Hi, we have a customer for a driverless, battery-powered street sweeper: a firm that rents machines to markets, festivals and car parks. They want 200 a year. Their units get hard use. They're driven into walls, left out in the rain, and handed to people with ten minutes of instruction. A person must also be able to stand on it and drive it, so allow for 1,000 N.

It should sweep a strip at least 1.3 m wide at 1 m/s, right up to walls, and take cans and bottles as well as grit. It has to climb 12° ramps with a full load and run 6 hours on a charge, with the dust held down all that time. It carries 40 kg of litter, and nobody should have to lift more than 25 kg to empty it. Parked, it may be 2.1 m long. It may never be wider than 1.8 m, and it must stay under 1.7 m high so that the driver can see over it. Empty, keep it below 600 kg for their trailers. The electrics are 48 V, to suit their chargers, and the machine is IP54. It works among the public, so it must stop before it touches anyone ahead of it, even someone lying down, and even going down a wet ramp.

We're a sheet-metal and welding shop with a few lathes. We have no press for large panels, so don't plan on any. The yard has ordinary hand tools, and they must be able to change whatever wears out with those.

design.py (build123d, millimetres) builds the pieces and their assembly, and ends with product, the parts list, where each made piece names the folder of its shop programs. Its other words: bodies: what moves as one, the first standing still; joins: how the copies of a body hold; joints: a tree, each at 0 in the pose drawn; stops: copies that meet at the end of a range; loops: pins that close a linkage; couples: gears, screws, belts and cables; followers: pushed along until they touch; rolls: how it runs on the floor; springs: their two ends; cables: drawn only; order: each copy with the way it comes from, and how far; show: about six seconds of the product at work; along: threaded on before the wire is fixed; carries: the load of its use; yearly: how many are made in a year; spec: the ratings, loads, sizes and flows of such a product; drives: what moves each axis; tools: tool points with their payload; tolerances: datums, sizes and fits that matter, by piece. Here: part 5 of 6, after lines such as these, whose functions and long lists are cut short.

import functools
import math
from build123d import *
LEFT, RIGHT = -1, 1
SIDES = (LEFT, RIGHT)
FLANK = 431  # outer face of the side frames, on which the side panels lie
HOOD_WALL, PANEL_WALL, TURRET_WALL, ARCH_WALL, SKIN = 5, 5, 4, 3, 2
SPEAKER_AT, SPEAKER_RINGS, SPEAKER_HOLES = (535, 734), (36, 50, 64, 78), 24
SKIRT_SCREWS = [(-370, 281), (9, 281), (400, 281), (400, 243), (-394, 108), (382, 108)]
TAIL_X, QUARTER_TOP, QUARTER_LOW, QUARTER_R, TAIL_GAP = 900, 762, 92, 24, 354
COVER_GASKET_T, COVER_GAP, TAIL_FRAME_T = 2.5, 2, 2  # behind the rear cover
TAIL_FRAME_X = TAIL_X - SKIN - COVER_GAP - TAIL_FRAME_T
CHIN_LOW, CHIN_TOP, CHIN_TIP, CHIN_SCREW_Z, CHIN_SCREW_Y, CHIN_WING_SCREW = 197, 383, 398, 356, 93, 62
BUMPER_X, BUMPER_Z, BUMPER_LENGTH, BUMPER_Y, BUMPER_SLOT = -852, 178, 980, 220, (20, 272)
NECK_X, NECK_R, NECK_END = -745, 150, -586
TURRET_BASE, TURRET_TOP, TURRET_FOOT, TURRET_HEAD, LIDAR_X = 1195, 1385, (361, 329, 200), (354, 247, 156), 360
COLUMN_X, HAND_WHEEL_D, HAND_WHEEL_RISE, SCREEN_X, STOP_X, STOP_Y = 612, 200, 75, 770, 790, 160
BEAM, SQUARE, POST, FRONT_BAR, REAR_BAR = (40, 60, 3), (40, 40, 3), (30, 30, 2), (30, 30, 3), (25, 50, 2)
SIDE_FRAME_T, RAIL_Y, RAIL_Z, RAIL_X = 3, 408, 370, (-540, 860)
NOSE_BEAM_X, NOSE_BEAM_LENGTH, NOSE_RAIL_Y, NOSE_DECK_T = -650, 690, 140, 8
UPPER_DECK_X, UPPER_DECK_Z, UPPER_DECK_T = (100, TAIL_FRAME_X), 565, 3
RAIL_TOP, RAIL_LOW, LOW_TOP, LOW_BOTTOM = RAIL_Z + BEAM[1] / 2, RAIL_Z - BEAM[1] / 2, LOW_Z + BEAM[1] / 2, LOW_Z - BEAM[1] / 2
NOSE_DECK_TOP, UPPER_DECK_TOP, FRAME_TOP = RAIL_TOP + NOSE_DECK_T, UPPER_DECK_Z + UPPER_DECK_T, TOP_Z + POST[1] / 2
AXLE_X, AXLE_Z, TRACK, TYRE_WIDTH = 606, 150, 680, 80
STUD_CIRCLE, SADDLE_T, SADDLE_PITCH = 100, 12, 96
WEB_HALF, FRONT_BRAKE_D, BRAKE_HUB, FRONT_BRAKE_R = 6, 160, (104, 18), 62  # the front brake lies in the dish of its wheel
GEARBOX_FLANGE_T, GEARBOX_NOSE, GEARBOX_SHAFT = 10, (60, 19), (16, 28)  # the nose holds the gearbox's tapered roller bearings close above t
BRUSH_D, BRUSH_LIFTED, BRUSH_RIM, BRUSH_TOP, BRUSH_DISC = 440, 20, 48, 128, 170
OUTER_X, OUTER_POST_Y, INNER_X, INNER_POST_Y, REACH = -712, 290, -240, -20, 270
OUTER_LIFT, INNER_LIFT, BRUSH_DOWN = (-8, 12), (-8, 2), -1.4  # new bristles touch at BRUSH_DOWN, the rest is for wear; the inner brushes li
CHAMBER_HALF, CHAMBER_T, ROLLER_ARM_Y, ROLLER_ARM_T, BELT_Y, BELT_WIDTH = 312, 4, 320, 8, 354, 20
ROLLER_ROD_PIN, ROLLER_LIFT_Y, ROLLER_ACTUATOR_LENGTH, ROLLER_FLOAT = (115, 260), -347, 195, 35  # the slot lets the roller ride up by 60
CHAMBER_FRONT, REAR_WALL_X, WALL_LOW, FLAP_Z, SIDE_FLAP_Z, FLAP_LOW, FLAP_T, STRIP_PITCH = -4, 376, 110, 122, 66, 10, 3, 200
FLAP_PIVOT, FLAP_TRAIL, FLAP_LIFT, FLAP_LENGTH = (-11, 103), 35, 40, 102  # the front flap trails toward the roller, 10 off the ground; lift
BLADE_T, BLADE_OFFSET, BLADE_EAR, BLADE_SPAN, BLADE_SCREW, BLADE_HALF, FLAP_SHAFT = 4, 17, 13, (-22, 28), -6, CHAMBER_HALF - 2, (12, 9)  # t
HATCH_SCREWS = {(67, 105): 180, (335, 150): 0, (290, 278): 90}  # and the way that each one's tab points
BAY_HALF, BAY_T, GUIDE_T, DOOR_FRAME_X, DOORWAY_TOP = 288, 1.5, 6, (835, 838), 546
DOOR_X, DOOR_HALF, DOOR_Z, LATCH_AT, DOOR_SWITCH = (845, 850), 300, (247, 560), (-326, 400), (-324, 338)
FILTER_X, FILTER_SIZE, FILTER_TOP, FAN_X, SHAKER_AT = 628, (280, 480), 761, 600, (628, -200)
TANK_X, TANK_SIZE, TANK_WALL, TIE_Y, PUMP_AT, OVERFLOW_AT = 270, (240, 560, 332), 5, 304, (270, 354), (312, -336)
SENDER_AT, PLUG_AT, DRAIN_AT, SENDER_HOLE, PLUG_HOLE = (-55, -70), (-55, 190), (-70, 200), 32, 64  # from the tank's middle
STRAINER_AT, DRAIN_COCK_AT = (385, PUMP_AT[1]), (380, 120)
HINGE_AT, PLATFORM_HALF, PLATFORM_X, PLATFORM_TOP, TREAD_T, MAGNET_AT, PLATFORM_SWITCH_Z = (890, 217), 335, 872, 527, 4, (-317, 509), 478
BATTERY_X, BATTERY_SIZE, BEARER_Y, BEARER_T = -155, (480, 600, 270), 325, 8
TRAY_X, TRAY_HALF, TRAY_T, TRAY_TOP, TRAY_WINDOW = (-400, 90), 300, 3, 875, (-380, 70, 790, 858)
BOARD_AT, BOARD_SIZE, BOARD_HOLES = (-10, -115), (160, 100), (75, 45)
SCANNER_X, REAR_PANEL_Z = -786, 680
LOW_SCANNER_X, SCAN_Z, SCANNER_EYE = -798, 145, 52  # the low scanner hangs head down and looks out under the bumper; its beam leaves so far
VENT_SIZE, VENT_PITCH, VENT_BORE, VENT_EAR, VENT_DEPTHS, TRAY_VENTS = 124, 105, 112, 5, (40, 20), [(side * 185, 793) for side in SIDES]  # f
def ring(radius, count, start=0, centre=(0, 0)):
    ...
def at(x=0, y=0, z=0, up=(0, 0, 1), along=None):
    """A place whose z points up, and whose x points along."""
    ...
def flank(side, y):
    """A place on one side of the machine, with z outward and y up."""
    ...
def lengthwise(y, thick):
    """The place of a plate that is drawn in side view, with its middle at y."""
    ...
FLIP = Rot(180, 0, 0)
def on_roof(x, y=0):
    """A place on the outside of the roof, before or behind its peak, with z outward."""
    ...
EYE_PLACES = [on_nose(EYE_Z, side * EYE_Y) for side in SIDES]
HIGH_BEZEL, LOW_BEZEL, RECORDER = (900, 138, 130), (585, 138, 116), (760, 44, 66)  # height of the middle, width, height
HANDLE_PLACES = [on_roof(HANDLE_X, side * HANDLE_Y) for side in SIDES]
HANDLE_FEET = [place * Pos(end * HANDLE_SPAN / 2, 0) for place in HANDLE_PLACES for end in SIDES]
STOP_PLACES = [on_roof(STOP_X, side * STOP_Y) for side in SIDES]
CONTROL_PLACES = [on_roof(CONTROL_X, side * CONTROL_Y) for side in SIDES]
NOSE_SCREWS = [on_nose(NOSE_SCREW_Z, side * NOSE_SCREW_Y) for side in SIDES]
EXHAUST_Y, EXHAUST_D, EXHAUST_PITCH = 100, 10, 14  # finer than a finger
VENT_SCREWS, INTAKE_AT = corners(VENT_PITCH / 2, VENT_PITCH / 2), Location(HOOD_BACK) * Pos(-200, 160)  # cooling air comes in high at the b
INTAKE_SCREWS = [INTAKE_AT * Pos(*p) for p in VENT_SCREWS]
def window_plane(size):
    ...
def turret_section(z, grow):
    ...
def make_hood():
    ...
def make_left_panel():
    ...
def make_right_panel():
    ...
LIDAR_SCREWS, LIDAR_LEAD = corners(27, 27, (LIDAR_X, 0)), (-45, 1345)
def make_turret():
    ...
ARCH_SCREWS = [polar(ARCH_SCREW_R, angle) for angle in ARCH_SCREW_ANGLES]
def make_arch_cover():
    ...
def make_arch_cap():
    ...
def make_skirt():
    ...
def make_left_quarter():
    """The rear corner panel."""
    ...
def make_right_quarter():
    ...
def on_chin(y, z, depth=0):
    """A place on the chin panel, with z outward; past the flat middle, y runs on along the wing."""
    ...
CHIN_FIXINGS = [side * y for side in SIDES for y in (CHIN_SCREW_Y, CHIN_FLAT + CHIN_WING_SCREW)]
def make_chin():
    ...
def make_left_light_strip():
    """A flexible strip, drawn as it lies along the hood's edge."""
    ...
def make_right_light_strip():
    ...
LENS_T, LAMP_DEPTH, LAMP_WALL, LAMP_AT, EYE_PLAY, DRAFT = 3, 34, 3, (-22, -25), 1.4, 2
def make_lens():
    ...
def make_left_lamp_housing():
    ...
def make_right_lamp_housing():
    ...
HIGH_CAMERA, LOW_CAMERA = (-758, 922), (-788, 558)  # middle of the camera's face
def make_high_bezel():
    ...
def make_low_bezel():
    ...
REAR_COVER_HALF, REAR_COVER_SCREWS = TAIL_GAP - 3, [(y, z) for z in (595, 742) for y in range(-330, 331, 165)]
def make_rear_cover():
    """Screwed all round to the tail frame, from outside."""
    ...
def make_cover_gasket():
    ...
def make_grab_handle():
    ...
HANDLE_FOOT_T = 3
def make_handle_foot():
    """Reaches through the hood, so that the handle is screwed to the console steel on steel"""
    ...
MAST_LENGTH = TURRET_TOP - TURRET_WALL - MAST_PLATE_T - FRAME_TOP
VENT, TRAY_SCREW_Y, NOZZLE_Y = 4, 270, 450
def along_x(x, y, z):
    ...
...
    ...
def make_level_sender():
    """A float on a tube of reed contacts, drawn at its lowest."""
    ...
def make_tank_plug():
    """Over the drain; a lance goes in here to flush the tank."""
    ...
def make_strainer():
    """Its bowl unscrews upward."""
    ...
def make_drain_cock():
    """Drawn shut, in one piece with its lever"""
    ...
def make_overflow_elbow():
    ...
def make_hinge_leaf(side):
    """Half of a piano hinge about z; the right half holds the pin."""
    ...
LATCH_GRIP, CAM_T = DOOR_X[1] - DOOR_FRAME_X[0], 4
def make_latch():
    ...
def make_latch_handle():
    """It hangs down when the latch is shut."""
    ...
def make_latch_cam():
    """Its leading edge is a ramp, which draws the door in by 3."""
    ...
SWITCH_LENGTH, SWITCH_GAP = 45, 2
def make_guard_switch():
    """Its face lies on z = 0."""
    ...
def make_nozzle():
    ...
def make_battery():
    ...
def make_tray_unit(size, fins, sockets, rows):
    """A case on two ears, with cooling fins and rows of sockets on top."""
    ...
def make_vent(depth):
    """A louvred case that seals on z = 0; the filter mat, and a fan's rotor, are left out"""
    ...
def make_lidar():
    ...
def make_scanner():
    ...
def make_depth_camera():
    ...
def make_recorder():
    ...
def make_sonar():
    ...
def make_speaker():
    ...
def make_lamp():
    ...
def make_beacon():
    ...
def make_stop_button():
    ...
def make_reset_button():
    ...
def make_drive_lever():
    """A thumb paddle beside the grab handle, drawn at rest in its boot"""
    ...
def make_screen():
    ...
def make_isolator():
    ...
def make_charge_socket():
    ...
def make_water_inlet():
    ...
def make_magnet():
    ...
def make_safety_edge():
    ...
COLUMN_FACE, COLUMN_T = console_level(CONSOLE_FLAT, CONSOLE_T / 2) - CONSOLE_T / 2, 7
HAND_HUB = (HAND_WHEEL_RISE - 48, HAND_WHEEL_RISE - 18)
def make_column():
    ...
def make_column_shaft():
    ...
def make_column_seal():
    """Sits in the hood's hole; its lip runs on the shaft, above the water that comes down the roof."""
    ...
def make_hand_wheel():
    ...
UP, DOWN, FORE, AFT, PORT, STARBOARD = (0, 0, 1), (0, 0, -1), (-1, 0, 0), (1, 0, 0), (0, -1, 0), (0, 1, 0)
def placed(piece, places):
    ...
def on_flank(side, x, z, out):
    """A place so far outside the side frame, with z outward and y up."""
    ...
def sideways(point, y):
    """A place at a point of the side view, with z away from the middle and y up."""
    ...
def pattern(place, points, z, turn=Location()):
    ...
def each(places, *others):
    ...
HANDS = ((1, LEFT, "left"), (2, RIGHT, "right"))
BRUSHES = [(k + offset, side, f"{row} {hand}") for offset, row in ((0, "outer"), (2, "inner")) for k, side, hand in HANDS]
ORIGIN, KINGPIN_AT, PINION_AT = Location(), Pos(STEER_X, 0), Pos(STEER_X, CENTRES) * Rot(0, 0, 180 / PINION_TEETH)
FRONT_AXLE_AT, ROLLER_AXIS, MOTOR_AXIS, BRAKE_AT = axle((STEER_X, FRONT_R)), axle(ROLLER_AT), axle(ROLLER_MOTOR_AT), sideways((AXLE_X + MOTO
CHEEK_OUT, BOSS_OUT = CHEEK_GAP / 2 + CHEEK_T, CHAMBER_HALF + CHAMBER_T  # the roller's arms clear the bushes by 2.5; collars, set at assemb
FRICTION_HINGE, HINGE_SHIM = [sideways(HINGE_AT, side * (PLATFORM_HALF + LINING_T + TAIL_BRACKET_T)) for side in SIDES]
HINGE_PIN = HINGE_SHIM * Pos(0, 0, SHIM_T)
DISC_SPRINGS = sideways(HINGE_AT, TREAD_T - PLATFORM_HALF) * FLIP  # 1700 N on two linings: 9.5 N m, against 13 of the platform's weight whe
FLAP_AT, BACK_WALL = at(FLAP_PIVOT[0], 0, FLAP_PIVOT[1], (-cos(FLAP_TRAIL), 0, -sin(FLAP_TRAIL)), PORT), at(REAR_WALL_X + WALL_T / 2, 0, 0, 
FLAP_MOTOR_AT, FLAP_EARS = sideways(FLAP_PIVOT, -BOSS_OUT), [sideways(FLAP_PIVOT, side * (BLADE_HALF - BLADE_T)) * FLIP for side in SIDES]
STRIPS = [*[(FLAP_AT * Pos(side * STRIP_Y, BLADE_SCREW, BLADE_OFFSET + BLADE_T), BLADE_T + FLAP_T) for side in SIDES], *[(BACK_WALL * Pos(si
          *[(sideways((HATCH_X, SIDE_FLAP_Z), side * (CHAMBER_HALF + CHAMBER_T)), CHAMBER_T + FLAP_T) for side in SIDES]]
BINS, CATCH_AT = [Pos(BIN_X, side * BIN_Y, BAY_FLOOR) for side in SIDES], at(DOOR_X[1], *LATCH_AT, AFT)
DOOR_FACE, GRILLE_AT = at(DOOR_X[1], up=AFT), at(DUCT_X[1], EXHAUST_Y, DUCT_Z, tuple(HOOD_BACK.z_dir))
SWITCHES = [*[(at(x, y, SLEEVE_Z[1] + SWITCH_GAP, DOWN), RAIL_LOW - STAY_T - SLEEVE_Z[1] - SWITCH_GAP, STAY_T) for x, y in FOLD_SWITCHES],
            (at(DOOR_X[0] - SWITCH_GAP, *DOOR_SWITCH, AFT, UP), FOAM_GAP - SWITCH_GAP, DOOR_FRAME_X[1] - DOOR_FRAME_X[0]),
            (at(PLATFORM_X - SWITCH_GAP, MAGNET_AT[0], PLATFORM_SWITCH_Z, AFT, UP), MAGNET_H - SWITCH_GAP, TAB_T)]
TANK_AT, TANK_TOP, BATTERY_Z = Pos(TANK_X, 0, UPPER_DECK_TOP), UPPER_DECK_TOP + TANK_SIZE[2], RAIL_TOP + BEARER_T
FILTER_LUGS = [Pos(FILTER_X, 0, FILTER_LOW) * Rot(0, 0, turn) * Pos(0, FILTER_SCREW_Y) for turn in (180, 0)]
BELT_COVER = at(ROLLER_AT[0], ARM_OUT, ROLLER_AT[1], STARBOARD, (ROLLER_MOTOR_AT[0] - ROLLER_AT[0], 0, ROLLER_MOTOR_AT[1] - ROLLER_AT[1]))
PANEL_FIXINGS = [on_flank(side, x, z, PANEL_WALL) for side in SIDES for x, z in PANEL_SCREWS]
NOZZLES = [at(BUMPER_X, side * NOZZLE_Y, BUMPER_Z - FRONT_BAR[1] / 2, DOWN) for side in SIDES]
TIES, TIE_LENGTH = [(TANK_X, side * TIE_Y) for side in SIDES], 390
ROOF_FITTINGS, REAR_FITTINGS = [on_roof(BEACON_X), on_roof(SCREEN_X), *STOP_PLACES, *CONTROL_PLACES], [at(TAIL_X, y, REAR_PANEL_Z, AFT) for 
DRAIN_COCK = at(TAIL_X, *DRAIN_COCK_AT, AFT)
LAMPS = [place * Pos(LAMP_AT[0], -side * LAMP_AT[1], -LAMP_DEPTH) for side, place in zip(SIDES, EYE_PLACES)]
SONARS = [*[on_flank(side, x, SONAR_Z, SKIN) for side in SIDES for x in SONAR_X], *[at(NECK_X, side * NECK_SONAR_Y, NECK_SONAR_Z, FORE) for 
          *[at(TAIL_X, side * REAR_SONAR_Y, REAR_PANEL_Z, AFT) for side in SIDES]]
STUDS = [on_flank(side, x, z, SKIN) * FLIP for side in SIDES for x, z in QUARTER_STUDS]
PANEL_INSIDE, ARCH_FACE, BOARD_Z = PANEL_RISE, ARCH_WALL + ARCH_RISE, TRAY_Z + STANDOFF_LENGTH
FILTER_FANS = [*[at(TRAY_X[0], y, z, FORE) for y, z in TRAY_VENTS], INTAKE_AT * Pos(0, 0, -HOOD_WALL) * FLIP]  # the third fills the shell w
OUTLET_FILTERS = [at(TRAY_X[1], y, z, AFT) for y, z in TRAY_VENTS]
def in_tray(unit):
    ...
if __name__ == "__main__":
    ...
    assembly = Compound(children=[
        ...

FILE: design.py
        ROLLER_AXIS * Pos(0, 0, -ROLLER_SHOULDER) * make_roller_collar(),  # Roller collar-1
        lengthwise(-CHAMBER_HALF - CHAMBER_T / 2, CHAMBER_T) * make_hatch(),  # Hatch-1
        *placed(make_button_screw(5, 10), [sideways(point, -CHAMBER_HALF - CHAMBER_T) for point in HATCH_SCREWS]),  # Hatch screw
        ROLLER_AXIS * make_key(ROLLER_KEY, 18, 6),  # Pulley key-1
        ROLLER_AXIS * make_large_pulley(),  # Large pulley-1
        MOTOR_AXIS * Pos(0, 0, ROLLER_ARM_Y) * make_roller_motor(),  # Roller motor-1
        MOTOR_AXIS * Pos(0, 0, ROLLER_ARM_Y) * make_roller_motor_shaft(),  # Roller motor shaft-1
        *placed(make_cap_screw(6, 20), pattern(MOTOR_AXIS, ROLLER_MOTOR_SCREWS, ARM_OUT)),  # Roller motor screw
        MOTOR_AXIS * make_small_pulley(),  # Small pulley-1
        lengthwise(BELT_Y, BELT_WIDTH) * make_belt(),  # Belt-1
        *placed(make_cover_spacer(), pattern(BELT_COVER, COVER_SCREWS, 0)),  # Cover spacer
        BELT_COVER * make_belt_cover(),  # Belt cover-1
        *placed(make_button_screw(5, 12), pattern(BELT_COVER, COVER_SCREWS, COVER_DEPTH + COVER_WALL)),  # Belt cover screw
        sideways(ROLLER_ROD_PIN, -ARM_OUT - JAM_NUT_T - 30) * make_shoulder_screw(30),  # Shoulder screw-1
        sideways(ROLLER_ROD_PIN, -ARM_OUT) * make_nut(8, JAM_NUT_T),  # Jam nut-1
        FLAP_AT * make_flap_blade(),  # Flap blade-1
        FLAP_AT * Pos(0, 0, BLADE_OFFSET - FLAP_T) * make_front_flap(),  # Front flap-1
        FLAP_MOTOR_AT * make_flap_motor(),  # Flap motor-1
        FLAP_AT * at(BOSS_OUT, up=AFT) * make_flap_motor_shaft(),  # Flap motor shaft-1
        *placed(make_cap_screw(5, 45), pattern(FLAP_MOTOR_AT, FLAP_MOTOR_SCREWS, FLAP_MOTOR_DEPTH)),  # Flap motor screw
        sideways(FLAP_PIVOT, BOSS_OUT) * make_flanged_bush(10.06, 12.06, 5, 18, 1),  # Flap bush-1
        sideways(FLAP_PIVOT, BLADE_HALF + 16) * make_shoulder_screw(16),  # Flap pivot screw-1
        *placed(make_washer(8.4, 16, 1.6), FLAP_EARS),  # Flap washer
        *placed(make_nut(8, 6.8), each(FLAP_EARS, Pos(0, 0, 1.6))),  # Flap pivot nut
        BACK_WALL * Pos(0, 0, -WALL_T - FLAP_T) * make_flap(),  # Flap-1
        *placed(make_side_flap(), [lengthwise(side * (CHAMBER_HALF - FLAP_T / 2), FLAP_T) for side in SIDES]),  # Side flap
        *placed(make_clamp_strip(), [place * Pos(0, 0, -grip - STRIP_T) for place, grip in STRIPS]),  # Clamp strip
        *placed(make_button_screw(5, 12), [place * Pos(end * STRIP_PITCH / 2, 0) for place, _ in STRIPS for end in SIDES]),  # Flap screw

        *placed(make_bin_body(), BINS),  # Bin body
        at(DOOR_FRAME_X[1], up=AFT) * make_bin_gasket(),  # Bin gasket-1
        at(DOOR_X[0], up=AFT) * make_bin_door(),  # Bin door-1
        Pos(*DOOR_AXIS) * make_hinge_leaf(RIGHT),  # Door hinge-1
        Pos(*DOOR_AXIS) * make_hinge_leaf(LEFT),  # Door hinge wing-1
        *placed(make_button_screw(5, 12), pattern(DOOR_FACE, LEAF_HOLES[RIGHT], LEAF_T)),  # Door screw
        *placed(make_plain_pin(5, 16), pattern(DOOR_FACE, LEAF_HOLES[LEFT], DOOR_X[0] - DOOR_X[1])),  # Door stud
        *placed(make_nut(5, 4.7, 1.5), pattern(DOOR_FACE, LEAF_HOLES[LEFT], LEAF_T)),  # Door nut
        CATCH_AT * make_latch(),  # Latch-1
        at(DOOR_X[0], *LATCH_AT, FORE, UP) * make_nut(22, 6),  # Latch nut-1
        CATCH_AT * make_latch_handle(),  # Latch handle-1
        CATCH_AT * Pos(0, 0, -LATCH_GRIP) * make_latch_cam(),  # Latch cam-1
        CATCH_AT * Pos(0, 0, -LATCH_GRIP - CAM_T) * FLIP * make_button_screw(6, 10),  # Catch screw-1
        *placed(make_guard_switch(), [place for place, *_ in SWITCHES]),  # Guard switch
        *placed(make_nut(12, 4), [place * seat for place, near, thick in SWITCHES for seat in (Pos(0, 0, -near), Pos(0, 0, -near - thick) * FLIP)]),  # Switch nut
        *placed(make_nut(8, 6.8, 2.4), [DISC_SPRINGS * Pos(0, 0, DISC_SPRINGS_T + 1.6), *pattern(ORIGIN, TIES, UPPER_DECK_Z, FLIP), *pattern(ORIGIN, TIES, TANK_TOP + POST[1])]),  # Lock nut
        ORIGIN * make_platform(),  # Platform-1
        *placed(make_platform_rib(), [along_y(PLATFORM_X + TREAD_T + POST[0] / 2, RIB_LENGTH, z) for z in RIB_Z]),  # Platform rib
        HINGE_PIN * make_hinge_pin(),  # Hinge pin-1
        HINGE_SHIM * make_washer(10.5, 20, SHIM_T),  # Hinge shim-1
        FRICTION_HINGE * Pos(0, 0, LINING_T) * make_shoulder_screw(16),  # Hinge screw-1
        *placed(make_washer(10.2, 25, LINING_T), each([FRICTION_HINGE], ORIGIN, Pos(0, 0, -TAIL_BRACKET_T - LINING_T))),  # Friction washer
        DISC_SPRINGS * make_washer(10.2, 20, DISC_SPRINGS_T),  # Disc spring-1
        DISC_SPRINGS * Pos(0, 0, DISC_SPRINGS_T) * make_washer(8.4, 16, 1.6),  # Hinge washer-1
        at(PLATFORM_X - MAGNET_H, *MAGNET_AT, AFT) * make_magnet(),  # Magnet-1

        Pos(FILTER_X, 0, FILTER_TOP - FILTER_FLANGE_T) * make_filter(),  # Filter-1

        Pos(FILTER_X, 0, FILTER_LOW - FILTER_BAR_T) * make_filter_bar(),  # Filter bar-1
        *placed(make_wing_screw(), each(FILTER_LUGS, Pos(0, 0, -FILTER_BAR_T) * FLIP)),  # Filter screw
        Pos(FAN_X, 0, FAN_Z) * make_fan(),  # Fan-1
        Pos(FAN_X, 0, FAN_Z) * make_impeller(),  # Impeller-1
        along_x(DUCT_X[0], EXHAUST_Y, DUCT_Z) * make_exhaust_duct(),  # Exhaust duct-1
        GRILLE_AT * make_duct_grille(),  # Duct grille-1
        GRILLE_AT * Pos(0, 0, DUCT[2]) * make_duct_gasket(),  # Duct gasket-1
        Pos(*SHAKER_AT, FAN_Z + CUSHION_T) * make_shaker(),  # Shaker-1
        ORIGIN * make_beater(),  # Beater-1
        *placed(make_flanged_bush(5.3, SHAKER_BUSH_D + 0.2, CUSHION_T + FILTER_ROOF_T / 2, 22, CUSHION_T), [*pattern(ORIGIN, SHAKER_SCREWS, FAN_Z), *pattern(ORIGIN, SHAKER_SCREWS, FILTER_TOP, FLIP)]),  # Shaker bush
        *placed(make_plain_pin(5, 30), pattern(ORIGIN, SHAKER_SCREWS, FILTER_TOP - CUSHION_T - BEATER_T)),  # Shaker stud
        *placed(make_nut(5, 4.7, 1.5), pattern(ORIGIN, SHAKER_SCREWS, FAN_Z + CUSHION_T + 3)),  # Shaker nut
        *placed(make_button_screw(5, 8), pattern(ORIGIN, FAN_SCREWS, FAN_Z + 3)),  # Fan screw
        TANK_AT * make_tank(),  # Tank-1
        *placed(make_tank_fitting(), each([TANK_AT], *TANK_PORTS)),  # Tank fitting
        TANK_AT * OVERFLOW_PORT * make_overflow_elbow(),  # Overflow elbow-1
        TANK_AT * Pos(*SENDER_AT, TANK_SIZE[2]) * make_level_sender(),  # Level sender-1
        TANK_AT * Pos(*PLUG_AT, TANK_SIZE[2]) * make_tank_plug(),  # Tank plug-1
        Pos(*STRAINER_AT, UPPER_DECK_TOP) * make_strainer(),  # Strainer-1
        *placed(make_button_screw(5, 10), pattern(ORIGIN, STRAINER_SCREWS, UPPER_DECK_TOP + 3)),  # Strainer screw
        DRAIN_COCK * make_drain_cock(),  # Drain cock-1
        along_y(TANK_X, TANK_BAR_LENGTH, TANK_TOP + POST[1] / 2) * make_tank_bar(),  # Tank bar-1
        *placed(make_plain_pin(8, -TIE_LENGTH), pattern(ORIGIN, TIES, UPPER_DECK_Z - 13 + TIE_LENGTH)),  # Tie rod
        *placed(make_nut(8, 6.8), pattern(ORIGIN, TIES, UPPER_DECK_TOP)),  # Tie nut
        Pos(*PUMP_AT, UPPER_DECK_TOP) * make_pump(),  # Pump-1
        *placed(make_button_screw(5, 10), pattern(ORIGIN, PUMP_SCREWS, UPPER_DECK_TOP + 3)),  # Pump screw
        *placed(make_rivet_nut(6), NOZZLES),  # Nozzle nut
        *placed(make_nozzle(), NOZZLES),  # Nozzle
        along_y(BUMPER_X - FRONT_BAR[0] / 2, BUMPER_LENGTH, BUMPER_Z) * make_safety_edge(),  # Safety edge-1

        Pos(BATTERY_X, 0, BATTERY_Z) * make_battery(),  # Battery-1
        *placed(make_cap_screw(8, 16), [Pos(x, side * BEARER_Y, BATTERY_Z + 6) for side in SIDES for x in BATTERY_SCREW_X]),  # Battery screw
        ORIGIN * make_tray(),  # Tray-1
        *placed(make_tray_end(), [at(x, up=AFT) for x in (TRAY_X[0], TRAY_X[1] - TRAY_T)]),  # Tray end
        *placed(make_tray_foot(), [Pos(0, side * TRAY_SCREW_Y, SHELF_TOP) for side in SIDES]),  # Tray foot
        *placed(make_vent(VENT_DEPTHS[0]), FILTER_FANS),  # Filter fan
        *placed(make_vent(VENT_DEPTHS[1]), OUTLET_FILTERS),  # Outlet filter
        *placed(make_cap_screw(5, 12), [place for vent in FILTER_FANS[:2] + OUTLET_FILTERS for place in pattern(vent, VENT_SCREWS, VENT_EAR)]),  # Vent screw
        *placed(make_clinch_nut(5), [place for vent in FILTER_FANS[:2] + OUTLET_FILTERS for place in pattern(vent, VENT_SCREWS, -TRAY_T, FLIP)]),  # Vent nut
        lengthwise(-TRAY_HALF - TRAY_T / 2, TRAY_T) * make_left_cable_grommet(),  # Left cable grommet-1
        lengthwise(TRAY_HALF + TRAY_T / 2, TRAY_T) * make_right_cable_grommet(),  # Right cable grommet-1
        *placed(make_rivet_nut(5), pattern(ORIGIN, TRAY_SCREWS, SHELF_TOP)),  # Tray nut
        *placed(make_button_screw(5, 16), pattern(ORIGIN, TRAY_SCREWS, TRAY_Z)),  # Tray screw
        in_tray(COMPUTER) * make_tray_unit(*COMPUTER[1:]),  # Computer-1
        in_tray(ROUTER) * make_tray_unit(*ROUTER[1:]),  # Router-1
        in_tray(INERTIAL_UNIT) * make_tray_unit(*INERTIAL_UNIT[1:]),  # Inertial unit-1
        in_tray(SAFETY_RELAY) * make_tray_unit(*SAFETY_RELAY[1:]),  # Safety relay-1
        in_tray(CONVERTER_12) * make_tray_unit(*CONVERTER_12[1:]),  # Sensor converter-1
        in_tray(CONVERTER_24) * make_tray_unit(*CONVERTER_24[1:]),  # Actuator converter-1
        in_tray(DISTRIBUTOR) * make_tray_unit(*DISTRIBUTOR[1:]),  # Distributor-1
        *placed(make_tray_unit(*CONTACTORS[0][1:]), [in_tray(contactor) for contactor in CONTACTORS]),  # Contactor
        in_tray(PRECHARGE) * make_tray_unit(*PRECHARGE[1:]),  # Precharge unit-1
        in_tray(MAIN_FUSE) * make_tray_unit(*MAIN_FUSE[1:]),  # Main fuse-1
        *placed(make_tray_unit(*ROLLER_DRIVER[1:]), [in_tray(STEERING_DRIVER), in_tray(ROLLER_DRIVER)]),  # Servo driver
        in_tray(TRACTION_CONTROLLER) * make_tray_unit(*TRACTION_CONTROLLER[1:]),  # Traction controller-1
        *placed(make_cap_screw(4, 10), pattern(ORIGIN, UNIT_SCREWS, TRAY_FLOOR + EAR_T)),  # Unit screw
        *placed(make_clinch_nut(4), pattern(ORIGIN, UNIT_SCREWS, TRAY_Z, FLIP)),  # Unit nut
        *placed(make_washer(3, 4.2, STANDOFF_LENGTH), pattern(ORIGIN, STANDOFFS, TRAY_Z)),  # Standoff
        Pos(*BOARD_AT, BOARD_Z) * make_output_board(),  # Output board-1
        *placed(make_cap_screw(3, 6), pattern(ORIGIN, STANDOFFS, BOARD_Z + BOARD_T)),  # Board screw
        Pos(0, 0, TRAY_TOP) * make_tray_cover(),  # Tray cover-1
        Pos(TRAY_MIDDLE, 0, TRAY_TOP + TRAY_RIM_T) * make_lid_gasket(),  # Lid gasket-1
        ORIGIN * make_tray_lid(),  # Tray lid-1
        *placed(make_washer(5, LID_NUT_D, LID_Z - TRAY_TOP), pattern(ORIGIN, LID_SCREWS, TRAY_TOP)),  # Lid nut
        *placed(make_button_screw(5, 10), pattern(ORIGIN, LID_SCREWS, LID_Z + TRAY_T)),  # Lid screw
        *placed(make_grommet(44, 38, NOSE_DECK_T), pattern(ORIGIN, BRUSH_CABLE_HOLES, NOSE_DECK_TOP)),  # Brush grommet
        *placed(make_grommet(24, 20, NOSE_DECK_T), pattern(ORIGIN, BUMPER_CABLE_HOLES, NOSE_DECK_TOP)),  # Bumper grommet
        *placed(make_grommet(44, 38, UPPER_DECK_T), pattern(ORIGIN, DECK_CABLE_HOLES, UPPER_DECK_TOP)),  # Deck grommet
        Pos(*OVERFLOW_AT, UPPER_DECK_TOP) * make_grommet(38, OVERFLOW_BORE + 6.2, UPPER_DECK_T),  # Hose grommet-1
        *placed(make_scanner(), [Pos(SCANNER_X, 0, NOSE_DECK_TOP), Pos(LOW_SCANNER_X, 0, SCAN_Z + SCANNER_EYE) * FLIP]),  # Scanner
        *placed(make_cap_screw(5, 16), pattern(ORIGIN, SCANNER_SCREWS, RAIL_TOP, FLIP)),  # Scanner screw
        *placed(make_cap_screw(5, 12), pattern(ORIGIN, LOW_SCANNER_SCREWS, SCAN_Z + SCANNER_EYE + TAB_T)),  # Low scanner screw
        at(NECK_X, 0, NOSE_DECK_TOP + 18, FORE) * make_grommet(22, 5.2),  # Neck grommet-1
        ORIGIN * make_turret(),  # Turret-1
        at(turret_section(LIDAR_LEAD[1] - 9, 0).bounding_box().max.X, *LIDAR_LEAD, AFT) * make_grommet(12, 7.2),  # Turret grommet-1
        Pos(LIDAR_X, 0, TURRET_TOP) * make_lidar(),  # Lidar-1
        *placed(make_cap_screw(5, 16), pattern(ORIGIN, LIDAR_SCREWS, FRAME_TOP + MAST_LENGTH, FLIP)),  # Lidar screw

        ORIGIN * make_hood(),  # Hood-1
        *placed(make_button_screw(5, 10), NOSE_SCREWS),  # Nose screw
        *placed(make_button_screw(5, 20), INTAKE_SCREWS),  # Intake screw
        *placed(make_nut(5, 4.7, 1.5), pattern(FILTER_FANS[2], VENT_SCREWS, VENT_EAR)),  # Intake nut
        *placed(make_handle_foot(), HANDLE_FEET),  # Handle foot
        *placed(make_grab_handle(), each(HANDLE_PLACES, Pos(0, 0, HANDLE_FOOT_T))),  # Grab handle
        *placed(make_cap_screw(8, 25), each(HANDLE_FEET, Pos(0, 0, -HOOD_WALL - CONSOLE_T) * FLIP)),  # Handle screw
        EYE_PLACES[0] * make_left_lamp_housing(),  # Left lamp housing-1
        EYE_PLACES[1] * make_right_lamp_housing(),  # Right lamp housing-1
        *placed(make_lens(), [EYE_PLACES[0] * Pos(0, 0, -LENS_T), EYE_PLACES[1] * FLIP]),  # Lens
        *placed(make_lamp(), LAMPS),  # Lamp
        *placed(make_nut(16, 8), each(LAMPS, Pos(0, 0, -3) * FLIP)),  # Lamp nut
        Location(window_plane(HIGH_BEZEL)) * make_high_bezel(),  # High bezel-1
        Location(window_plane(LOW_BEZEL)) * make_low_bezel(),  # Low bezel-1
        *placed(make_depth_camera(), [Pos(x, 0, z) for x, z in (HIGH_CAMERA, LOW_CAMERA)]),  # Depth camera
        ORIGIN * make_recorder(),  # Recorder-1
        ORIGIN * make_left_light_strip(),  # Left light strip-1
        ORIGIN * make_right_light_strip(),  # Right light strip-1
        ROOF_FITTINGS[0] * make_beacon(),  # Beacon-1
        ROOF_FITTINGS[1] * make_screen(),  # Screen-1
        *placed(make_stop_button(), STOP_PLACES),  # Stop button
        CONTROL_PLACES[0] * make_reset_button(),  # Reset button-1
        CONTROL_PLACES[1] * make_drive_lever(),  # Drive lever-1
        *placed(make_nut(22, 6), [*each(ROOF_FITTINGS, Pos(0, 0, -HOOD_WALL) * FLIP), *each([*REAR_FITTINGS, DRAIN_COCK], Pos(0, 0, -SKIN) * FLIP)]),  # Panel nut
        on_roof(COLUMN_X) * Pos(0, 0, COLUMN_FACE) * make_column(),  # Column-1
        on_roof(COLUMN_X) * make_column_shaft(),  # Column shaft-1
        on_roof(COLUMN_X) * make_column_seal(),  # Column seal-1
        *placed(make_plain_pin(5, 20), pattern(on_roof(COLUMN_X), COLUMN_SCREWS, COLUMN_FACE + CONSOLE_T, FLIP)),  # Column stud
        *placed(make_nut(5, 4.7, 1.5), pattern(on_roof(COLUMN_X), COLUMN_SCREWS, COLUMN_FACE - COLUMN_T, FLIP)),  # Column nut
        on_roof(COLUMN_X) * make_hand_wheel(),  # Hand wheel-1
        at(TAIL_FRAME_X + TAIL_FRAME_T, up=AFT) * make_cover_gasket(),  # Cover gasket-1
        at(TAIL_X - SKIN, up=AFT) * make_rear_cover(),  # Rear cover-1
        *placed(make_button_screw(5, 10), pattern(at(TAIL_X, up=AFT), REAR_COVER_SCREWS, 0)),  # Cover screw
        REAR_FITTINGS[0] * make_water_inlet(),  # Water inlet-1
        REAR_FITTINGS[1] * make_charge_socket(),  # Charge socket-1
        REAR_FITTINGS[2] * make_isolator(),  # Main switch-1
        *placed(make_sonar(), SONARS),  # Sonar
        ORIGIN * make_chin(),  # Chin-1
        *placed(make_button_screw(5, 8), [on_chin(y, CHIN_SCREW_Z) for y in CHIN_FIXINGS]),  # Chin screw
        *placed(make_skirt(), [lengthwise(side * (FLANK + SKIN / 2), SKIN) for side in SIDES]),  # Skirt
        *placed(make_button_screw(5, 8), [on_flank(side, x, z, SKIN) for side in SIDES for x, z in SKIRT_SCREWS]),  # Skirt screw
        ORIGIN * make_left_quarter(),  # Left quarter-1
        ORIGIN * make_right_quarter(),  # Right quarter-1
        *placed(make_plain_pin(5, 12), STUDS),  # Stud
        *placed(make_nut(5, 4.7, 1.5), each(STUDS, Pos(0, 0, SKIN + SIDE_FRAME_T))),  # Stud nut
        *placed(make_arch_cover(), [on_flank(side, AXLE_X, AXLE_Z, 0) for side in SIDES]),  # Arch cover
        *placed(make_arch_cap(), [on_flank(side, AXLE_X, AXLE_Z, ARCH_FACE) for side in SIDES]),  # Arch cap
        *placed(make_button_screw(5, 10), [on_flank(side, AXLE_X + x, AXLE_Z + z, ARCH_WALL) for side in SIDES for x, z in ARCH_SCREWS]),  # Arch screw
        flank(LEFT, FLANK) * make_left_panel(),  # Left panel-1
        flank(RIGHT, FLANK) * make_right_panel(),  # Right panel-1
        *placed(make_speaker(), [on_flank(side, *SPEAKER_AT, PANEL_INSIDE) for side in SIDES]),  # Speaker
        *placed(make_shoulder_washer(), PANEL_FIXINGS),  # Panel washer
        *placed(make_button_screw(5, 12), each(PANEL_FIXINGS, Pos(0, 0, 1))),  # Panel screw
    ])


# ---------------------------------------------------------------- Pieces
def made(material, finish, *names):
    return {name: {"folder": name.lower().replace(" ", "_"), "material": material, "finish": finish} for name in names}


def standard(size, *names, stainless=False):
    return {name: {"bought": size, "finish": "stainless steel" if stainless or size.startswith("ISO7380") else ZINC_STEEL} for name in names}


def unit(title, grams, material, finish, *threads):
    return {"bought": title, "grams": grams, "material": material, "finish": finish, **({"threads": list(threads)} if threads else {})}


def thread(d, start, end, male=False, pitch=None):
    return {"male": male, "d": d, "pitch": pitch or {5: 0.8, 6: 1, 8: 1.25, 10: 1.5}[d], "from": list(start), "to": list(end)}


def tapped(d, z0, z1, points):
    return [thread(d, (x, y, z0), (x, y, z1)) for x, y in points]


BLACK, WHITE, ZINC_STEEL, DARK, GREY = "black paint", "white paint", "zinc steel", "black plastic", "grey paint"
PANEL_THREAD = thread(22, (0, 0, 0), (0, 0, -16), True, 1.5)
TRANSAXLE = "differential transaxle with brushless motor 48 V 2000 W, 40:1 gearbox and encoder, 125 N m a wheel"
STEERING_MOTOR = "servo motor 48 V 400 W with planetary gearbox 20:1, reinforced output for 3200 N radial load"
BRUSH_MOTOR = "brushless gear motor 48 V 90 W, gearbox 27:1, with built-in CAN electronics"
ROLLER_MOTOR, FAN = "brushless motor 48 V 800 W 3000 rpm with Hall sensors", "centrifugal fan with brushless motor 48 V 130 W, electronics built in"
ACTUATOR, COLUMN = "linear actuator 24 V 500 N, stroke 50, self-locking, with potentiometer and end switches", "steer-by-wire column 12 V with friction brake and encoder"
LONG_ACTUATOR, PIANO_HINGE = "linear actuator 24 V 500 N, stroke 75, self-locking, with potentiometer and end switches", "piano hinge 52 x 2, 280 long"
LATCH = "quarter-turn latch M22 with lever handle, with a stop and a sprung detent at each end"
FRONT_BRAKE = "spring-applied multi-disc wheel brake 24 V 30 W, 120 N m, sealed, with release screws"
FLAP_MOTOR = "servo gear motor 48 V 15 W, 6 N m, IP67, with encoder and built-in CAN electronics"
ENCODER, TAPERED, SEALED = "absolute encoder 5 V, SSI, with a magnet ring of bore 10", "tapered roller bearing 30207", "sealed ball bearing 6204-2RS"

PIECES = {
    **made("mild steel S235", BLACK, "Rail", "Cross member", "Drop tube", "Short beam", "Nose rail", "Nose beam", "Nose deck", "Neck", "Gear guard", "Nose shelf", "Hood tab", "Chin tab",
           "Bumper bracket", "Post stay", "Post", "Top rail", "Cross tube", "Shelf tube", "Mast", "Mast plate", "Console", "Side frame", "Saddle", "Battery bearer",
           "Bin bay", "Bin guide", "Door frame", "Hinge pad", "Splitter", "Spout", "Filter stop",
           "Chamber side", "Hatch frame", "Hatch tab", "Hatch", "Chamber roof", "Chamber back", "Bulkhead", "Pivot boss", "Actuator lug", "Inner cheek", "Upper deck", "Filter wall", "Filter roof", "Filter lug", "Tail bracket", "Rear bumper",
           "Tail frame", "Rain sill", "Scanner bridge", "Aerial shelf", "Magnet tab", "Tank stop", "Fork crown", "Fork leg", "Stop peg", "Swing sleeve", "Swing cheek", "Swing lever", "Spring pin", "Arm boss", "Front arm plate", "Rear arm plate",
           "Motor seat", "Motor guard", "Idler arm", "Drive arm", "Platform rib", "Tank bar", "Grab handle"),
    **made("structural steel S355", BLACK, "Platform", "Front bumper", "Flap blade"),
    **made("mild steel S235", ZINC_STEEL, "Steering mount", "Clamp strip", "Beater", "Filter bar", "Exhaust duct", "Duct grille"),
    **made("steel C45", ZINC_STEEL, "Steering head", "Kingpin", "Front axle", "Swing post", "Cross shaft", "Roller shaft", "Long pin", "Short pin", "Hinge pin"),
    **made("steel C45", "blackened steel", "Steering gear", "Steering pinion"),
    **made("free-cutting steel 11SMnPb30", ZINC_STEEL, "Pillar", "Axle spacer", "Stop post", "Spring post", "Roller collar", "Handle foot"),
    **made("aluminium 6061-T6", "black anodised aluminium", "Brush hub", "Bearing housing"),
    **made("aluminium 5052-H32", WHITE, "Chin", "Skirt", "Left quarter", "Right quarter", "Rear cover"),
    **made("aluminium 5052-H32", "aluminium", "Tray", "Tray end", "Tray foot", "Tray cover", "Tray lid", "Bin door"),
    **made("spring steel", ZINC_STEEL, "Swing spring"),
    **made("ABS", WHITE, "Hood", "Left panel", "Right panel", "Turret", "High bezel", "Low bezel"),
    **made("ABS", DARK, "Arch cover", "Belt cover", "Left lamp housing", "Right lamp housing"),
    **made("acrylic", "#d9662b plastic", "Arch cap"),
    **made("acrylic", "#16181c plastic", "Lens"),
    **made("rubber EPDM", "black rubber", "Flap", "Front flap", "Side flap", "Cover gasket", "Left cable grommet", "Right cable grommet"),
    **made("foam", "black rubber", "Bin gasket", "Duct gasket", "Lid gasket", "Sill gasket", "Tank pad"),
    **made("HDPE", "white plastic", "Tank"),
    **made("HDPE", DARK, "Bin body"),
    **made("FR4", "green paint", "Output board"),

    **standard("ISO4762 M3x6", "Board screw"),
    **standard("ISO4762 M4x10", "Unit screw"),
    **standard("ISO4762 M5x12", "Encoder screw", "Brush motor screw", "Low scanner screw", "Vent screw"),
    **standard("ISO4762 M5x16", "Gearbox screw", "Lidar screw", "Scanner screw"),
    **standard("ISO4762 M5x45", "Brake screw"),
    **standard("ISO4762 M5x45", "Flap motor screw", stainless=True),  # the flap's fasteners stand in the spray: A2
    **standard("ISO4762 M6x20", "Roller motor screw"),
    **standard("ISO4762 M8x16", "Battery screw"),
    **standard("ISO4762 M8x20", "Head screw", "Crown screw", "Front brake screw"),
    **standard("ISO4762 M8x25", "Handle screw", "Brake hub screw"),
    **standard("ISO4762 M8x80", "Pillar screw"),
    **standard("ISO4762 M10x20", "Shaft screw"),
    **standard("ISO4762 M10x25", "Pad screw", "Axle screw", "Post screw"),
    **standard("ISO7380 M5x8", "Guard screw", "Fan screw", "Chin screw", "Skirt screw"),
    **standard("ISO7380 M5x10", "Nose screw", "Hatch screw", "Pump screw", "Strainer screw", "Lid screw", "Arch screw", "Cover screw"),
    **standard("ISO7380 M5x12", "Flap screw", "Belt cover screw", "Panel screw", "Door screw"),
    **standard("ISO7380 M5x16", "Tray screw"),
    **standard("ISO7380 M5x20", "Intake screw"),
    **standard("ISO7380 M6x16", "End screw", "Housing screw"),
    **standard("ISO7380 M6x10", "Catch screw"),
    **standard("ISO4017 M6x20", "Brush screw"),
    **standard("ISO4017 M10x20", "Wheel bolt"),
    **standard("ISO4026 M5x8", "Set screw"),
    **standard("ISO4032 M8", "Tie nut"),
    **standard("ISO4032 M8", "Flap pivot nut", stainless=True),
    **standard("ISO4035 M8", "Jam nut"),
    **standard("ISO4035 M16x1.5", "Lamp nut", "Aerial nut"),
    **standard("CLINCH M4", "Unit nut"),
    **standard("CLINCH M5", "Frame nut", "Deck nut", "Guard nut", "Tail nut", "Vent nut"),
    **standard("ISO7040 M5", "Stud nut", "Column nut", "Door nut", "Shaker nut", "Intake nut"),
    **standard("ISO7040 M8", "Lock nut"),
    **standard("ISO7089 M6", "Brush washer"),
    **standard("ISO7089 M8", "Hinge washer"),
    **standard("ISO7089 M8", "Flap washer", stainless=True),
    **standard("ISO7089 M10", "Hinge shim"),
    **standard("DIN6799 8", "Clip"),
    **standard("STUD M5x12", "Stud"),
    **standard("STUD M5x16", "Door stud"),
    **standard("STUD M5x20", "Column stud"),
    **standard("STUD M5x30", "Shaker stud"),
    **standard("STANDOFF M3x12", "Standoff"),
    **standard("STANDOFF M5x8", "Lid nut"),
    **standard(f"ROD M8x{TIE_LENGTH}", "Tie rod"),
    "Wide washer": unit("washer ISO 7094 M10, 11 x 34 x 3", 19, "steel", ZINC_STEEL),
    "End washer": unit("washer ISO 7094 M6, 6.6 x 22 x 2", 5, "steel", ZINC_STEEL),
    "Panel nut": unit("panel nut M22 x 1.5", 3, "PA6", DARK, thread(22, (0, 0, 0), (0, 0, 6), pitch=1.5)),
    "Latch nut": unit("steel nut M22 x 1.5 for a quarter-turn latch", 18, "steel", ZINC_STEEL, thread(22, (0, 0, 0), (0, 0, 6), pitch=1.5)),
    "Switch nut": unit("sensor nut M12 x 1", 4, "brass", ZINC_STEEL, thread(12, (0, 0, 0), (0, 0, 4), pitch=1)),
    "Shoulder screw": unit("shoulder screw ISO 7379, 10 x 30, M8", 32, "steel", ZINC_STEEL, thread(8, (0, 0, -30), (0, 0, -30 - SHOULDER_THREAD), True)),
    **{name: unit("shoulder screw ISO 7379, 10 x 16, M8", 24, "steel", ZINC_STEEL, thread(8, (0, 0, -16), (0, 0, -16 - SHOULDER_THREAD), True)) for name in ("Hinge screw", "Flap pivot screw")},
    "Filter screw": unit("wing screw DIN 316, M6 x 16", 12, "steel", ZINC_STEEL, thread(6, (0, 0, 0), (0, 0, -16), True)),
    "Disc spring": unit("two disc springs DIN 2093, 20 x 10.2 x 1.25, rim to rim, 3.5 high when free", 5, "spring steel", ZINC_STEEL),  # drawn as one ring, as squeezed
    "Friction washer": unit("friction washer of brake lining, 10.2 x 25 x 1.5", 1, "phenolic", DARK),
    "Clamp collar": unit("slit clamp collar 25 x 45 x 15 with its screw", 125, "steel", ZINC_STEEL),  # drawn without slit and screw
    "Front bumper cap": unit("ribbed plug for tube 30 x 30 x 3", 4, "PP", DARK),
    "Rear bumper cap": unit("ribbed plug for tube 25 x 50 x 2", 6, "PP", DARK),
    "Kingpin nut": unit("self-locking bearing nut GUK M25 x 1.5", 40, "steel", ZINC_STEEL, thread(25, (0, 0, 0), (0, 0, 10.5), pitch=1.5)),
    "Tray nut": unit("rivet nut M5, small head", 2, "steel", ZINC_STEEL, *tapped(5, *RIVET_NUT_THREAD, [(0, 0)])),
    "Nozzle nut": unit("rivet nut M6, small head", 3, "steel", ZINC_STEEL, *tapped(6, *RIVET_NUT_THREAD, [(0, 0)])),
    "Panel washer": unit("shoulder washer M5, 16 x 1, with sleeve 8 x 5", 3, "stainless steel", "stainless steel"),
    "Cover spacer": unit("hexagon spacer M5 x 45, male and female", 19, "steel", ZINC_STEEL, thread(5, (0, 0, 0), (0, 0, -ROLLER_ARM_T), True), *tapped(5, COVER_DEPTH, COVER_DEPTH - 12, [(0, 0)])),
    "Drive pin": unit("slotted spring pin ISO 8752, 6 x 50", 7, "spring steel", "blackened steel"),  # drawn without its slot
    "Gear key": unit("parallel key DIN 6885, 8 x 7 x 28", 12, "steel", "steel"),
    "Pulley key": unit("parallel key DIN 6885, 6 x 6 x 20", 5, "steel", "steel"),
    "Inner ring": unit(SEALED, 40, "steel", "steel"),
    "Outer ring": unit(SEALED, 66, "steel", "steel"),
    "Bearing cone": unit(TAPERED, 200, "steel", "steel"),
    "Bearing cup": unit(TAPERED, 120, "steel", "steel"),
    "Lip seal": unit("lip seal DIN 3760, 45 x 72 x 10", 35, "rubber NBR", "black rubber"),
    "Large bush": unit("flanged polymer bush 25 x 28 x 21", 5, "acetal (POM)", "grey plastic"),
    "Small bush": unit("flanged steel-backed PTFE bush 10 x 12 x 12", 4, "steel", "steel"),
    "Pilot bush": unit("flanged polymer bush 16 x 18 x 9", 1, "acetal (POM)", "grey plastic"),
    "Flap bush": unit("flanged polymer bush 10 x 12 x 5", 1, "acetal (POM)", "grey plastic"),
    "Shaker bush": unit("flanged rubber bush 22 x 6, 40 Shore A, with steel sleeve for M5", 4, "rubber NBR", "black rubber"),
    "Buffer": unit("rubber sleeve 20 x 28 x 20", 8, "rubber NBR", "black rubber"),
    "Neck grommet": unit("cable grommet for a hole of 22 and a cable of 5", 4, "rubber EPDM", "black rubber"),
    "Turret grommet": unit("cable grommet for a hole of 12 and a cable of 7", 1, "rubber EPDM", "black rubber"),
    "Brush grommet": unit("open grommet for a hole of 44 in a wall of 8", 6, "rubber EPDM", "black rubber"),
    "Bumper grommet": unit("open grommet for a hole of 24 in a wall of 8", 2, "rubber EPDM", "black rubber"),
    "Deck grommet": unit("open grommet for a hole of 44 in a wall of 3", 4, "rubber EPDM", "black rubber"),
    "Hose grommet": unit("grommet for a hole of 38 and a hose of 31", 4, "rubber EPDM", "black rubber"),
    "Magnet": unit("ferrite pot magnet 25 x 7, 40 N, with stud M5", 22, "steel", ZINC_STEEL, thread(5, (0, 0, 0), (0, 0, -TAB_T - 2), True)),

    "Transaxle": unit(TRANSAXLE, 28000, "aluminium", GREY, *[thread(5, (MOTOR_OFFSET + x, BRAKE_Y, z), (MOTOR_OFFSET + x, BRAKE_Y - 14, z)) for x, z in BRAKE_SCREWS]),
    "Half shaft": unit(TRANSAXLE, 2400, "steel", "steel", *tapped(10, HUB_FACE, HUB_FACE - 14, ring(STUD_CIRCLE / 2, 4, 45))),
    "Brake": unit("spring-applied brake 24 V 20 W, 10 N m, with release lever", 1600, "steel", ZINC_STEEL),
    "Rear wheel": unit("wheel 300 x 80 with solid rubber tyre, 4 holes on 100", 6500, "steel", "black rubber"),
    "Front wheel": unit("wheel 250 x 70 with solid rubber tyre, bored for 6204, 4 holes on 84", 4500, "cast iron", "black rubber"),
    "Front brake": unit(FRONT_BRAKE, 3900, "steel", BLACK, *tapped(8, FRONT_END - WEB_HALF, FRONT_END - WEB_HALF - 16, FRONT_BRAKE_SCREWS)),
    "Front brake hub": unit(FRONT_BRAKE, 700, "steel", ZINC_STEEL, *tapped(8, 0, BRAKE_HUB[1], BRAKE_HUB_SCREWS)),
    "Steering motor": unit(STEERING_MOTOR, 3400, "aluminium", BLACK, *tapped(5, 0, GEARBOX_FLANGE_T, [(x, y - CENTRES) for x, y in GEARBOX_SCREWS])),
    "Steering motor shaft": unit(STEERING_MOTOR, 100, "steel", "steel"),
    "Encoder": unit(ENCODER, 170, "aluminium", "aluminium"),
    "Encoder magnet": unit(ENCODER, 8, "steel", "steel"),
    "Actuator": unit(ACTUATOR, 700, "aluminium", "black anodised aluminium"),

    "Actuator rod": unit(ACTUATOR, 150, "stainless steel", "stainless steel"),
    "Roller actuator": unit(LONG_ACTUATOR, 730, "aluminium", "black anodised aluminium"),
    "Roller actuator rod": unit(LONG_ACTUATOR, 180, "stainless steel", "stainless steel"),
    "Brush motor": unit(BRUSH_MOTOR, 2300, "aluminium", BLACK, *tapped(5, 0, 12, [(x - REACH, y) for x, y in BRUSH_MOTOR_SCREWS])),
    "Brush motor shaft": unit(BRUSH_MOTOR, 150, "steel", "steel", thread(6, (0, 0, HUB_Z[0] + 0.5 - SEAT_TOP), (0, 0, HUB_Z[0] + 18 - SEAT_TOP))),
    "Side brush": unit("side brush 440, polypropylene bristles on a disc with three steel inserts M6", 1300, "PP", "#22201e plastic", *tapped(6, BRUSH_TOP, BRUSH_TOP - 12, BRUSH_SCREWS)),
    "Roller brush": unit("roller brush 280 x 590, polypropylene bristles on a slotted core", 3500, "PP", "#22201e plastic"),
    "Roller motor": unit(ROLLER_MOTOR, 3350, "aluminium", BLACK, *tapped(6, 0, -14, ROLLER_MOTOR_SCREWS)),
    "Roller motor shaft": unit(ROLLER_MOTOR, 90, "steel", "steel"),
    "Flap motor": unit(FLAP_MOTOR, 420, "aluminium", "black anodised aluminium"),
    "Flap motor shaft": unit(FLAP_MOTOR, 30, "steel", ZINC_STEEL, thread(8, *[(0, 0, z) for z in FLAP_SHAFT_THREAD], True)),
    "Small pulley": unit("timing pulley HTD 5M, 20 teeth, bore 14 with keyway", 130, "steel", "steel", thread(5, (-15, 0, PULLEY_SET_Y), (-7, 0, PULLEY_SET_Y))),
    "Large pulley": unit("timing pulley HTD 5M, 90 teeth, bore 18 with keyway", 700, "aluminium", "aluminium"),
    "Belt": unit("timing belt HTD 1000-5M-20", 70, "rubber CR", "black rubber"),
    "Filter": unit("pleated polyester panel filter 480 x 280 x 150", 1600, "PET", "white plastic"),
    "Fan": unit(FAN, 3200, "aluminium", "aluminium"),
    "Impeller": unit(FAN, 500, "aluminium", "aluminium"),
    "Shaker": unit("vibration motor 24 V 30 W", 1100, "aluminium", "blue paint"),
    "Pump": unit("diaphragm pump 24 V 25 W, 4 bar, with solenoid valve", 700, "PP", DARK),
    "Tank fitting": unit("push-in tank fitting for hose 10, with rubber sleeve", 8, "rubber EPDM", "black rubber"),
    "Overflow elbow": unit("push-in tank elbow for hose 25 x 31, with rubber sleeve", 45, "rubber EPDM", "black rubber"),
    "Level sender": unit("push-in water level sender 12 V, 310 long, with rubber sleeve", 110, "rubber EPDM", "black rubber"),
    "Tank plug": unit("push-in cleaning plug for a hole of 64", 60, "rubber EPDM", "black rubber"),
    "Strainer": unit("water strainer, 80 mesh, with screw bowl and foot, for hose 10", 70, "PP", "blue plastic"),
    "Drain cock": unit("drain cock for hose 10, panel thread M22", 30, "PP", DARK, PANEL_THREAD),
    "Nozzle": unit("flat spray nozzle, M6, for hose 6", 20, "brass", "brass", thread(6, (0, 0, 0), (0, 0, RIVET_NUT_THREAD[1]), True)),
    "Water inlet": unit("hose coupling with check valve, panel thread M22", 40, "PP", "blue plastic", PANEL_THREAD),
    "Column": unit(COLUMN, 700, "aluminium", BLACK),
    "Column shaft": unit(COLUMN, 200, "steel", "steel", thread(6, (0, 0, HAND_HUB[1] - 0.5), (0, 0, HAND_HUB[1] - 18))),
    "Column seal": unit("shaft grommet with sealing lip, for a hole of 25 and a shaft of 20", 4, "rubber EPDM", "black rubber"),
    "Hand wheel": unit("steering wheel 200, bore 16 with keyway", 560, "PP", DARK),
    "Door hinge": unit(PIANO_HINGE, 180, "stainless steel", "stainless steel"),
    "Door hinge wing": unit(PIANO_HINGE, 130, "stainless steel", "stainless steel"),
    "Latch": unit(LATCH, 40, "zinc", BLACK, thread(22, (0, 0, 0), (0, 0, 0.2 - LATCH_GRIP), True, 1.5)),
    "Latch handle": unit(LATCH, 120, "zinc", BLACK, thread(6, (0, 0, 0.2 - LATCH_GRIP - CAM_T), (0, 0, 12.2 - LATCH_GRIP - CAM_T))),
    "Latch cam": unit("cam 34 with lead-in for a quarter-turn latch, square 8", 24, "steel", ZINC_STEEL),

    "Battery": unit("lithium iron phosphate battery 48 V 240 Ah with protection board, its own contactor, piloted charging port and CAN", 105000, "steel", "dark grey paint"),
    "Computer": unit("fanless vehicle computer 12 V 45 W with CAN, Ethernet, USB and audio amplifier", 1900, "aluminium", "black anodised aluminium"),
    "Router": unit("4G router with Ethernet switch 12 V 5 W", 300, "aluminium", GREY),
    "Aerial": unit("4G dome antenna, stud M16, with coaxial lead", 110, "ASA", DARK, thread(16, (0, 0, 0), (0, 0, -14), True, 1.5)),
    "Filter fan": unit("filter fan 120, 12 V 5 W, brushless, IP54, 35 m3/h through its mat, set to blow either way", 330, "ABS", DARK),
    "Outlet filter": unit("outlet filter 120 with mat, IP54", 90, "ABS", DARK),
    "Inertial unit": unit("inertial measuring unit 12 V 1 W", 70, "aluminium", "orange paint"),
    "Safety relay": unit("programmable safety relay 12 V 5 W, two channels, with reset and contactor feedback", 450, "PA6", "yellow plastic"),
    "Sensor converter": unit("DC converter 48 V to 12 V, 15 A", 400, "aluminium", "aluminium"),
    "Actuator converter": unit("DC converter 48 V to 24 V, 25 A", 850, "aluminium", "aluminium"),
    "Distributor": unit("fused distributor 58 V, 150 A, with switched and unswitched ways", 450, "PA6", DARK),
    "Contactor": unit("contactor 48 V 250 A with mirror contact, coil 12 V 8 W", 480, "PA6", DARK),
    "Precharge unit": unit("precharge relay 58 V with resistor 10 ohm, coil 12 V 1 W", 110, "aluminium", "aluminium"),
    "Main fuse": unit("fuse 58 V 150 A in a holder", 120, "PA6", DARK),
    "Servo driver": unit("servo driver 48 V, 20 A, 50 A peak, CAN", 450, "aluminium", BLACK),
    "Traction controller": unit("traction controller 48 V, 55 A, 120 A peak, CAN, with two brake outputs and enable inputs", 1300, "aluminium", "aluminium"),
    "Lidar": unit("3D lidar 12 V 8 W, 16 lines, Ethernet", 600, "aluminium", "dark grey paint", *tapped(5, 0, 10, [(x - LIDAR_X, y) for x, y in LIDAR_SCREWS])),
    "Scanner": unit("safety laser scanner 12 V 4 W, two field outputs, Ethernet", 250, "aluminium", BLACK, *tapped(5, 0, 10, [(0, y) for _, y in SCANNER_SCREWS])),
    "Depth camera": unit("depth camera, USB 5 V 3 W", 75, "aluminium", BLACK),
    "Recorder": unit("drive recorder 12 V 3 W", 90, "ABS", "light grey plastic"),
    "Sonar": unit("ultrasonic sensor 12 V 0.3 W in a rubber sleeve", 25, "rubber EPDM", "black rubber"),
    "Safety edge": unit("pressure-sensitive safety edge 12 V, 980 long", 300, "rubber EPDM", "black rubber"),
    "Lamp": unit("LED lamp 24 V 5 W, M16", 90, "aluminium", "clear", thread(16, (0, 0, 0), (0, 0, -14), True, 1.5)),
    "Left light strip": unit("flexible LED marker strip 24 V 2 W, left", 35, "PVC", "#b8281e plastic"),
    "Right light strip": unit("flexible LED marker strip 24 V 2 W, right", 35, "PVC", "#b8281e plastic"),
    "Beacon": unit("LED beacon 12 V 3 W, panel thread M22", 90, "PC", "white plastic", PANEL_THREAD),
    "Screen": unit("touch screen 12 V 4 W, 4 inch, panel thread M22", 220, "PC", DARK, PANEL_THREAD),
    "Stop button": unit("emergency stop switch 24 V, two break contacts, panel thread M22", 60, "PA6", "red plastic", PANEL_THREAD),
    "Reset button": unit("push button 24 V, one make contact, panel thread M22", 30, "PA6", "blue plastic", PANEL_THREAD),
    "Drive lever": unit("spring-centred Hall paddle 12 V with enabling contacts, forward and reverse, panel thread M22", 45, "PA6", DARK, PANEL_THREAD),
    "Guard switch": unit("inductive safety switch 12 V, M12, range 4 on all metals, IP67", 25, "stainless steel", "stainless steel", thread(12, (0, 0, -0.5), (0, 0, 0.5 - SWITCH_LENGTH), True, 1)),
    "Main switch": unit("main switch 58 V 20 A, panel thread M22", 90, "PA6", "red plastic", PANEL_THREAD),
    "Charge socket": unit("charging socket 58 V 40 A with pilot contact and cap, panel thread M22", 70, "PA6", DARK, PANEL_THREAD),
    "Speaker": unit("waterproof loudspeaker 4 ohm 15 W", 450, "ABS", DARK),
}


# ---------------------------------------------------------------- Bodies, joins and joints
def of(name, first=1, last=None):
    return [f"{name}-{k}" for k in range(first, (last or first) + 1)]


def nth(k, *names):
    return [f"{name}-{k}" for name in names]


def share(name, k, count):
    """The k-th set of so many copies."""
    return of(name, count * (k - 1) + 1, count * k)


def join(how, these, those):
    """Pairs two lists off; the shorter one is shared out evenly."""
    count = max(len(these), len(those))
    return [[these[k * len(these) // count], those[k * len(those) // count], how] for k in range(count)]


def weld(these, those):
    return [[a, b, "weld"] for a in these for b in those]


def hinge(name, on, point, axis, **words):
    return {"name": name, "type": "hinge", "on": on, "moves": name, "at": list(point), "axis": list(axis), **words}


def slide(name, on, point, axis, **words):
    return {**hinge(name, on, point, axis, **words), "type": "slide"}


LIFTS = {k: OUTER_LIFT if k <= 2 else INNER_LIFT for k, *_ in BRUSHES}
CARRIER = {k: f"{name} swing" if k <= 2 else "frame" for k, _, name in BRUSHES}

BODIES = {
    "frame": of("Rail"),
    **{f"{hand} wheel": [*nth(k, "Half shaft", "Rear wheel"), *share("Wheel bolt", k, 4)] for k, _, hand in HANDS},
    "steering": [*nth(1, "Kingpin", "Gear key", "Steering gear", "Kingpin nut", "Encoder magnet", "Fork crown", "Stop peg", "Front axle", "Front brake"), *of("Crown screw", 1, 4), *of("Front brake screw", 1, 4),
                 *[copy for k in (1, 2) for copy in nth(k, "Bearing cone", "Fork leg", "Inner ring", "Axle spacer", "Axle screw")]],
    "front wheel": [*nth(1, "Front wheel", "Front brake hub"), *of("Brake hub screw", 1, 4), *of("Outer ring", 1, 2)],
    "steering motor": nth(1, "Steering motor shaft", "Steering pinion", "Set screw"),
    **{f"{name} swing": [*nth(k, "Swing sleeve", "Swing lever", "Spring pin", "Long pin", "Clip"), *nth(k + 4, "Long pin", "Clip"), *share("Swing cheek", k, 2), *share("Large bush", k, 2)]
       for k, _, name in BRUSHES[:2]},
    **{f"{name} lift": [*nth(k, "Arm boss", "Front arm plate", "Rear arm plate", "Motor seat", "Brush motor"), *share("Small bush", k, 2), *share("Brush motor screw", k, 4),
                        *[*of("Motor guard", k), *share("Guard nut", k, 2), *share("Guard screw", k, 2)] * (k <= 2)] for k, _, name in BRUSHES},
    **{f"{name} brush": [*nth(k, "Brush motor shaft", "Brush hub", "End washer", "End screw", "Side brush"), *share("Brush washer", k, 3), *share("Brush screw", k, 3)] for k, _, name in BRUSHES},
    **{f"{name} {body}": of(piece, k) for k, _, name in BRUSHES for body, piece in (("actuator", "Actuator"), ("rod", "Actuator rod"))},
    **{f"{name} float": [*of("Short pin", k), *of("Clip", k + 9)] for k, _, name in BRUSHES},
    "roller float": nth(9, "Long pin", "Clip"),
    "roller actuator": of("Roller actuator"),
    "roller rod": of("Roller actuator rod"),
    "roller lift": [*nth(1, "Cross shaft", "Idler arm", "Drive arm", "Roller motor", "Shoulder screw", "Jam nut", "Belt", "Belt cover"), *of("Clamp collar", 1, 2), *of("Wide washer", 5, 6), *of("Shaft screw", 5, 6), *of("Bearing housing", 1, 2),
                    *of("Housing screw", 1, 6), *of("Outer ring", 3, 4), *of("Roller motor screw", 1, 4), *of("Cover spacer", 1, 2), *of("Belt cover screw", 1, 2)],
    "roller": [*nth(1, "Roller shaft", "Roller brush", "Pulley key", "Large pulley", "Drive pin", "Roller collar"), *nth(5, "End washer", "End screw"), *of("Inner ring", 3, 4)],
    "roller motor": [*nth(1, "Roller motor shaft", "Small pulley"), *of("Set screw", 2)],
    "flap": [*nth(1, "Flap blade", "Front flap", "Flap motor shaft", "Flap pivot screw"), *of("Flap washer", 1, 2), *of("Flap pivot nut", 1, 2), *of("Clamp strip", 1, 2), *of("Flap screw", 1, 4)],
    "fan": of("Impeller"),
    "hand wheel": [*nth(1, "Column shaft", "Hand wheel"), *nth(6, "End washer", "End screw")],
    "platform": [*of("Platform"), *of("Platform rib", 1, 2)],
    "door": [*nth(1, "Bin door", "Door hinge wing", "Latch", "Latch nut"), *of("Door stud", 1, 3), *of("Door nut", 1, 3)],
    "catch": nth(1, "Latch handle", "Latch cam", "Catch screw"),
    **{f"{hand} bin": of("Bin body", k) for k, _, hand in HANDS},
}

RAILS, POSTS, CHAMBER_SIDES, UPPER_DECK, NOSE_DECK, HOOD = of("Rail", 1, 2), of("Post", 1, 6), nth(1, "Hatch frame", "Chamber side"), of("Upper deck"), of("Nose deck"), of("Hood")
LOW_BEAMS, LAMP_HOUSINGS, BEZELS, PANELS = of("Cross member", 3, 4), nth(1, "Left lamp housing", "Right lamp housing"), nth(1, "High bezel", "Low bezel"), nth(1, "Left panel", "Right panel")
CABLE_GROMMETS = nth(1, "Left cable grommet", "Right cable grommet")
JOINS = [
    *weld(of("Cross member", 1, 2), RAILS + of("Short beam", 3)), *join("weld", of("Drop tube", 1, 4), RAILS), *join("weld", of("Drop tube", 1, 4), LOW_BEAMS * 2),
    *weld(of("Short beam", 1, 2), LOW_BEAMS), *weld(of("Nose rail", 1, 2), ["Cross member-1", "Nose beam-1"]),
    *weld(NOSE_DECK, [*RAILS, *of("Nose rail", 1, 2), *nth(1, "Cross member", "Nose beam", "Neck"), *of("Chin tab", 1, 4), *of("Bumper bracket", 1, 2), *of("Gear guard", 1, 2)]),
    *weld(of("Nose shelf"), of("Neck") + of("Hood tab", 1, 2)), *weld(of("Front bumper"), of("Bumper bracket", 1, 2)),
    *weld(of("Nose beam"), of("Post stay", 1, 2)), *join("weld", of("Post stay", 1, 2), of("Bumper bracket", 1, 2)),
    *join("weld", POSTS, RAILS), *join("weld", POSTS, of("Top rail", 1, 2)), *weld(of("Cross tube", 1, 4), of("Top rail", 1, 2)),
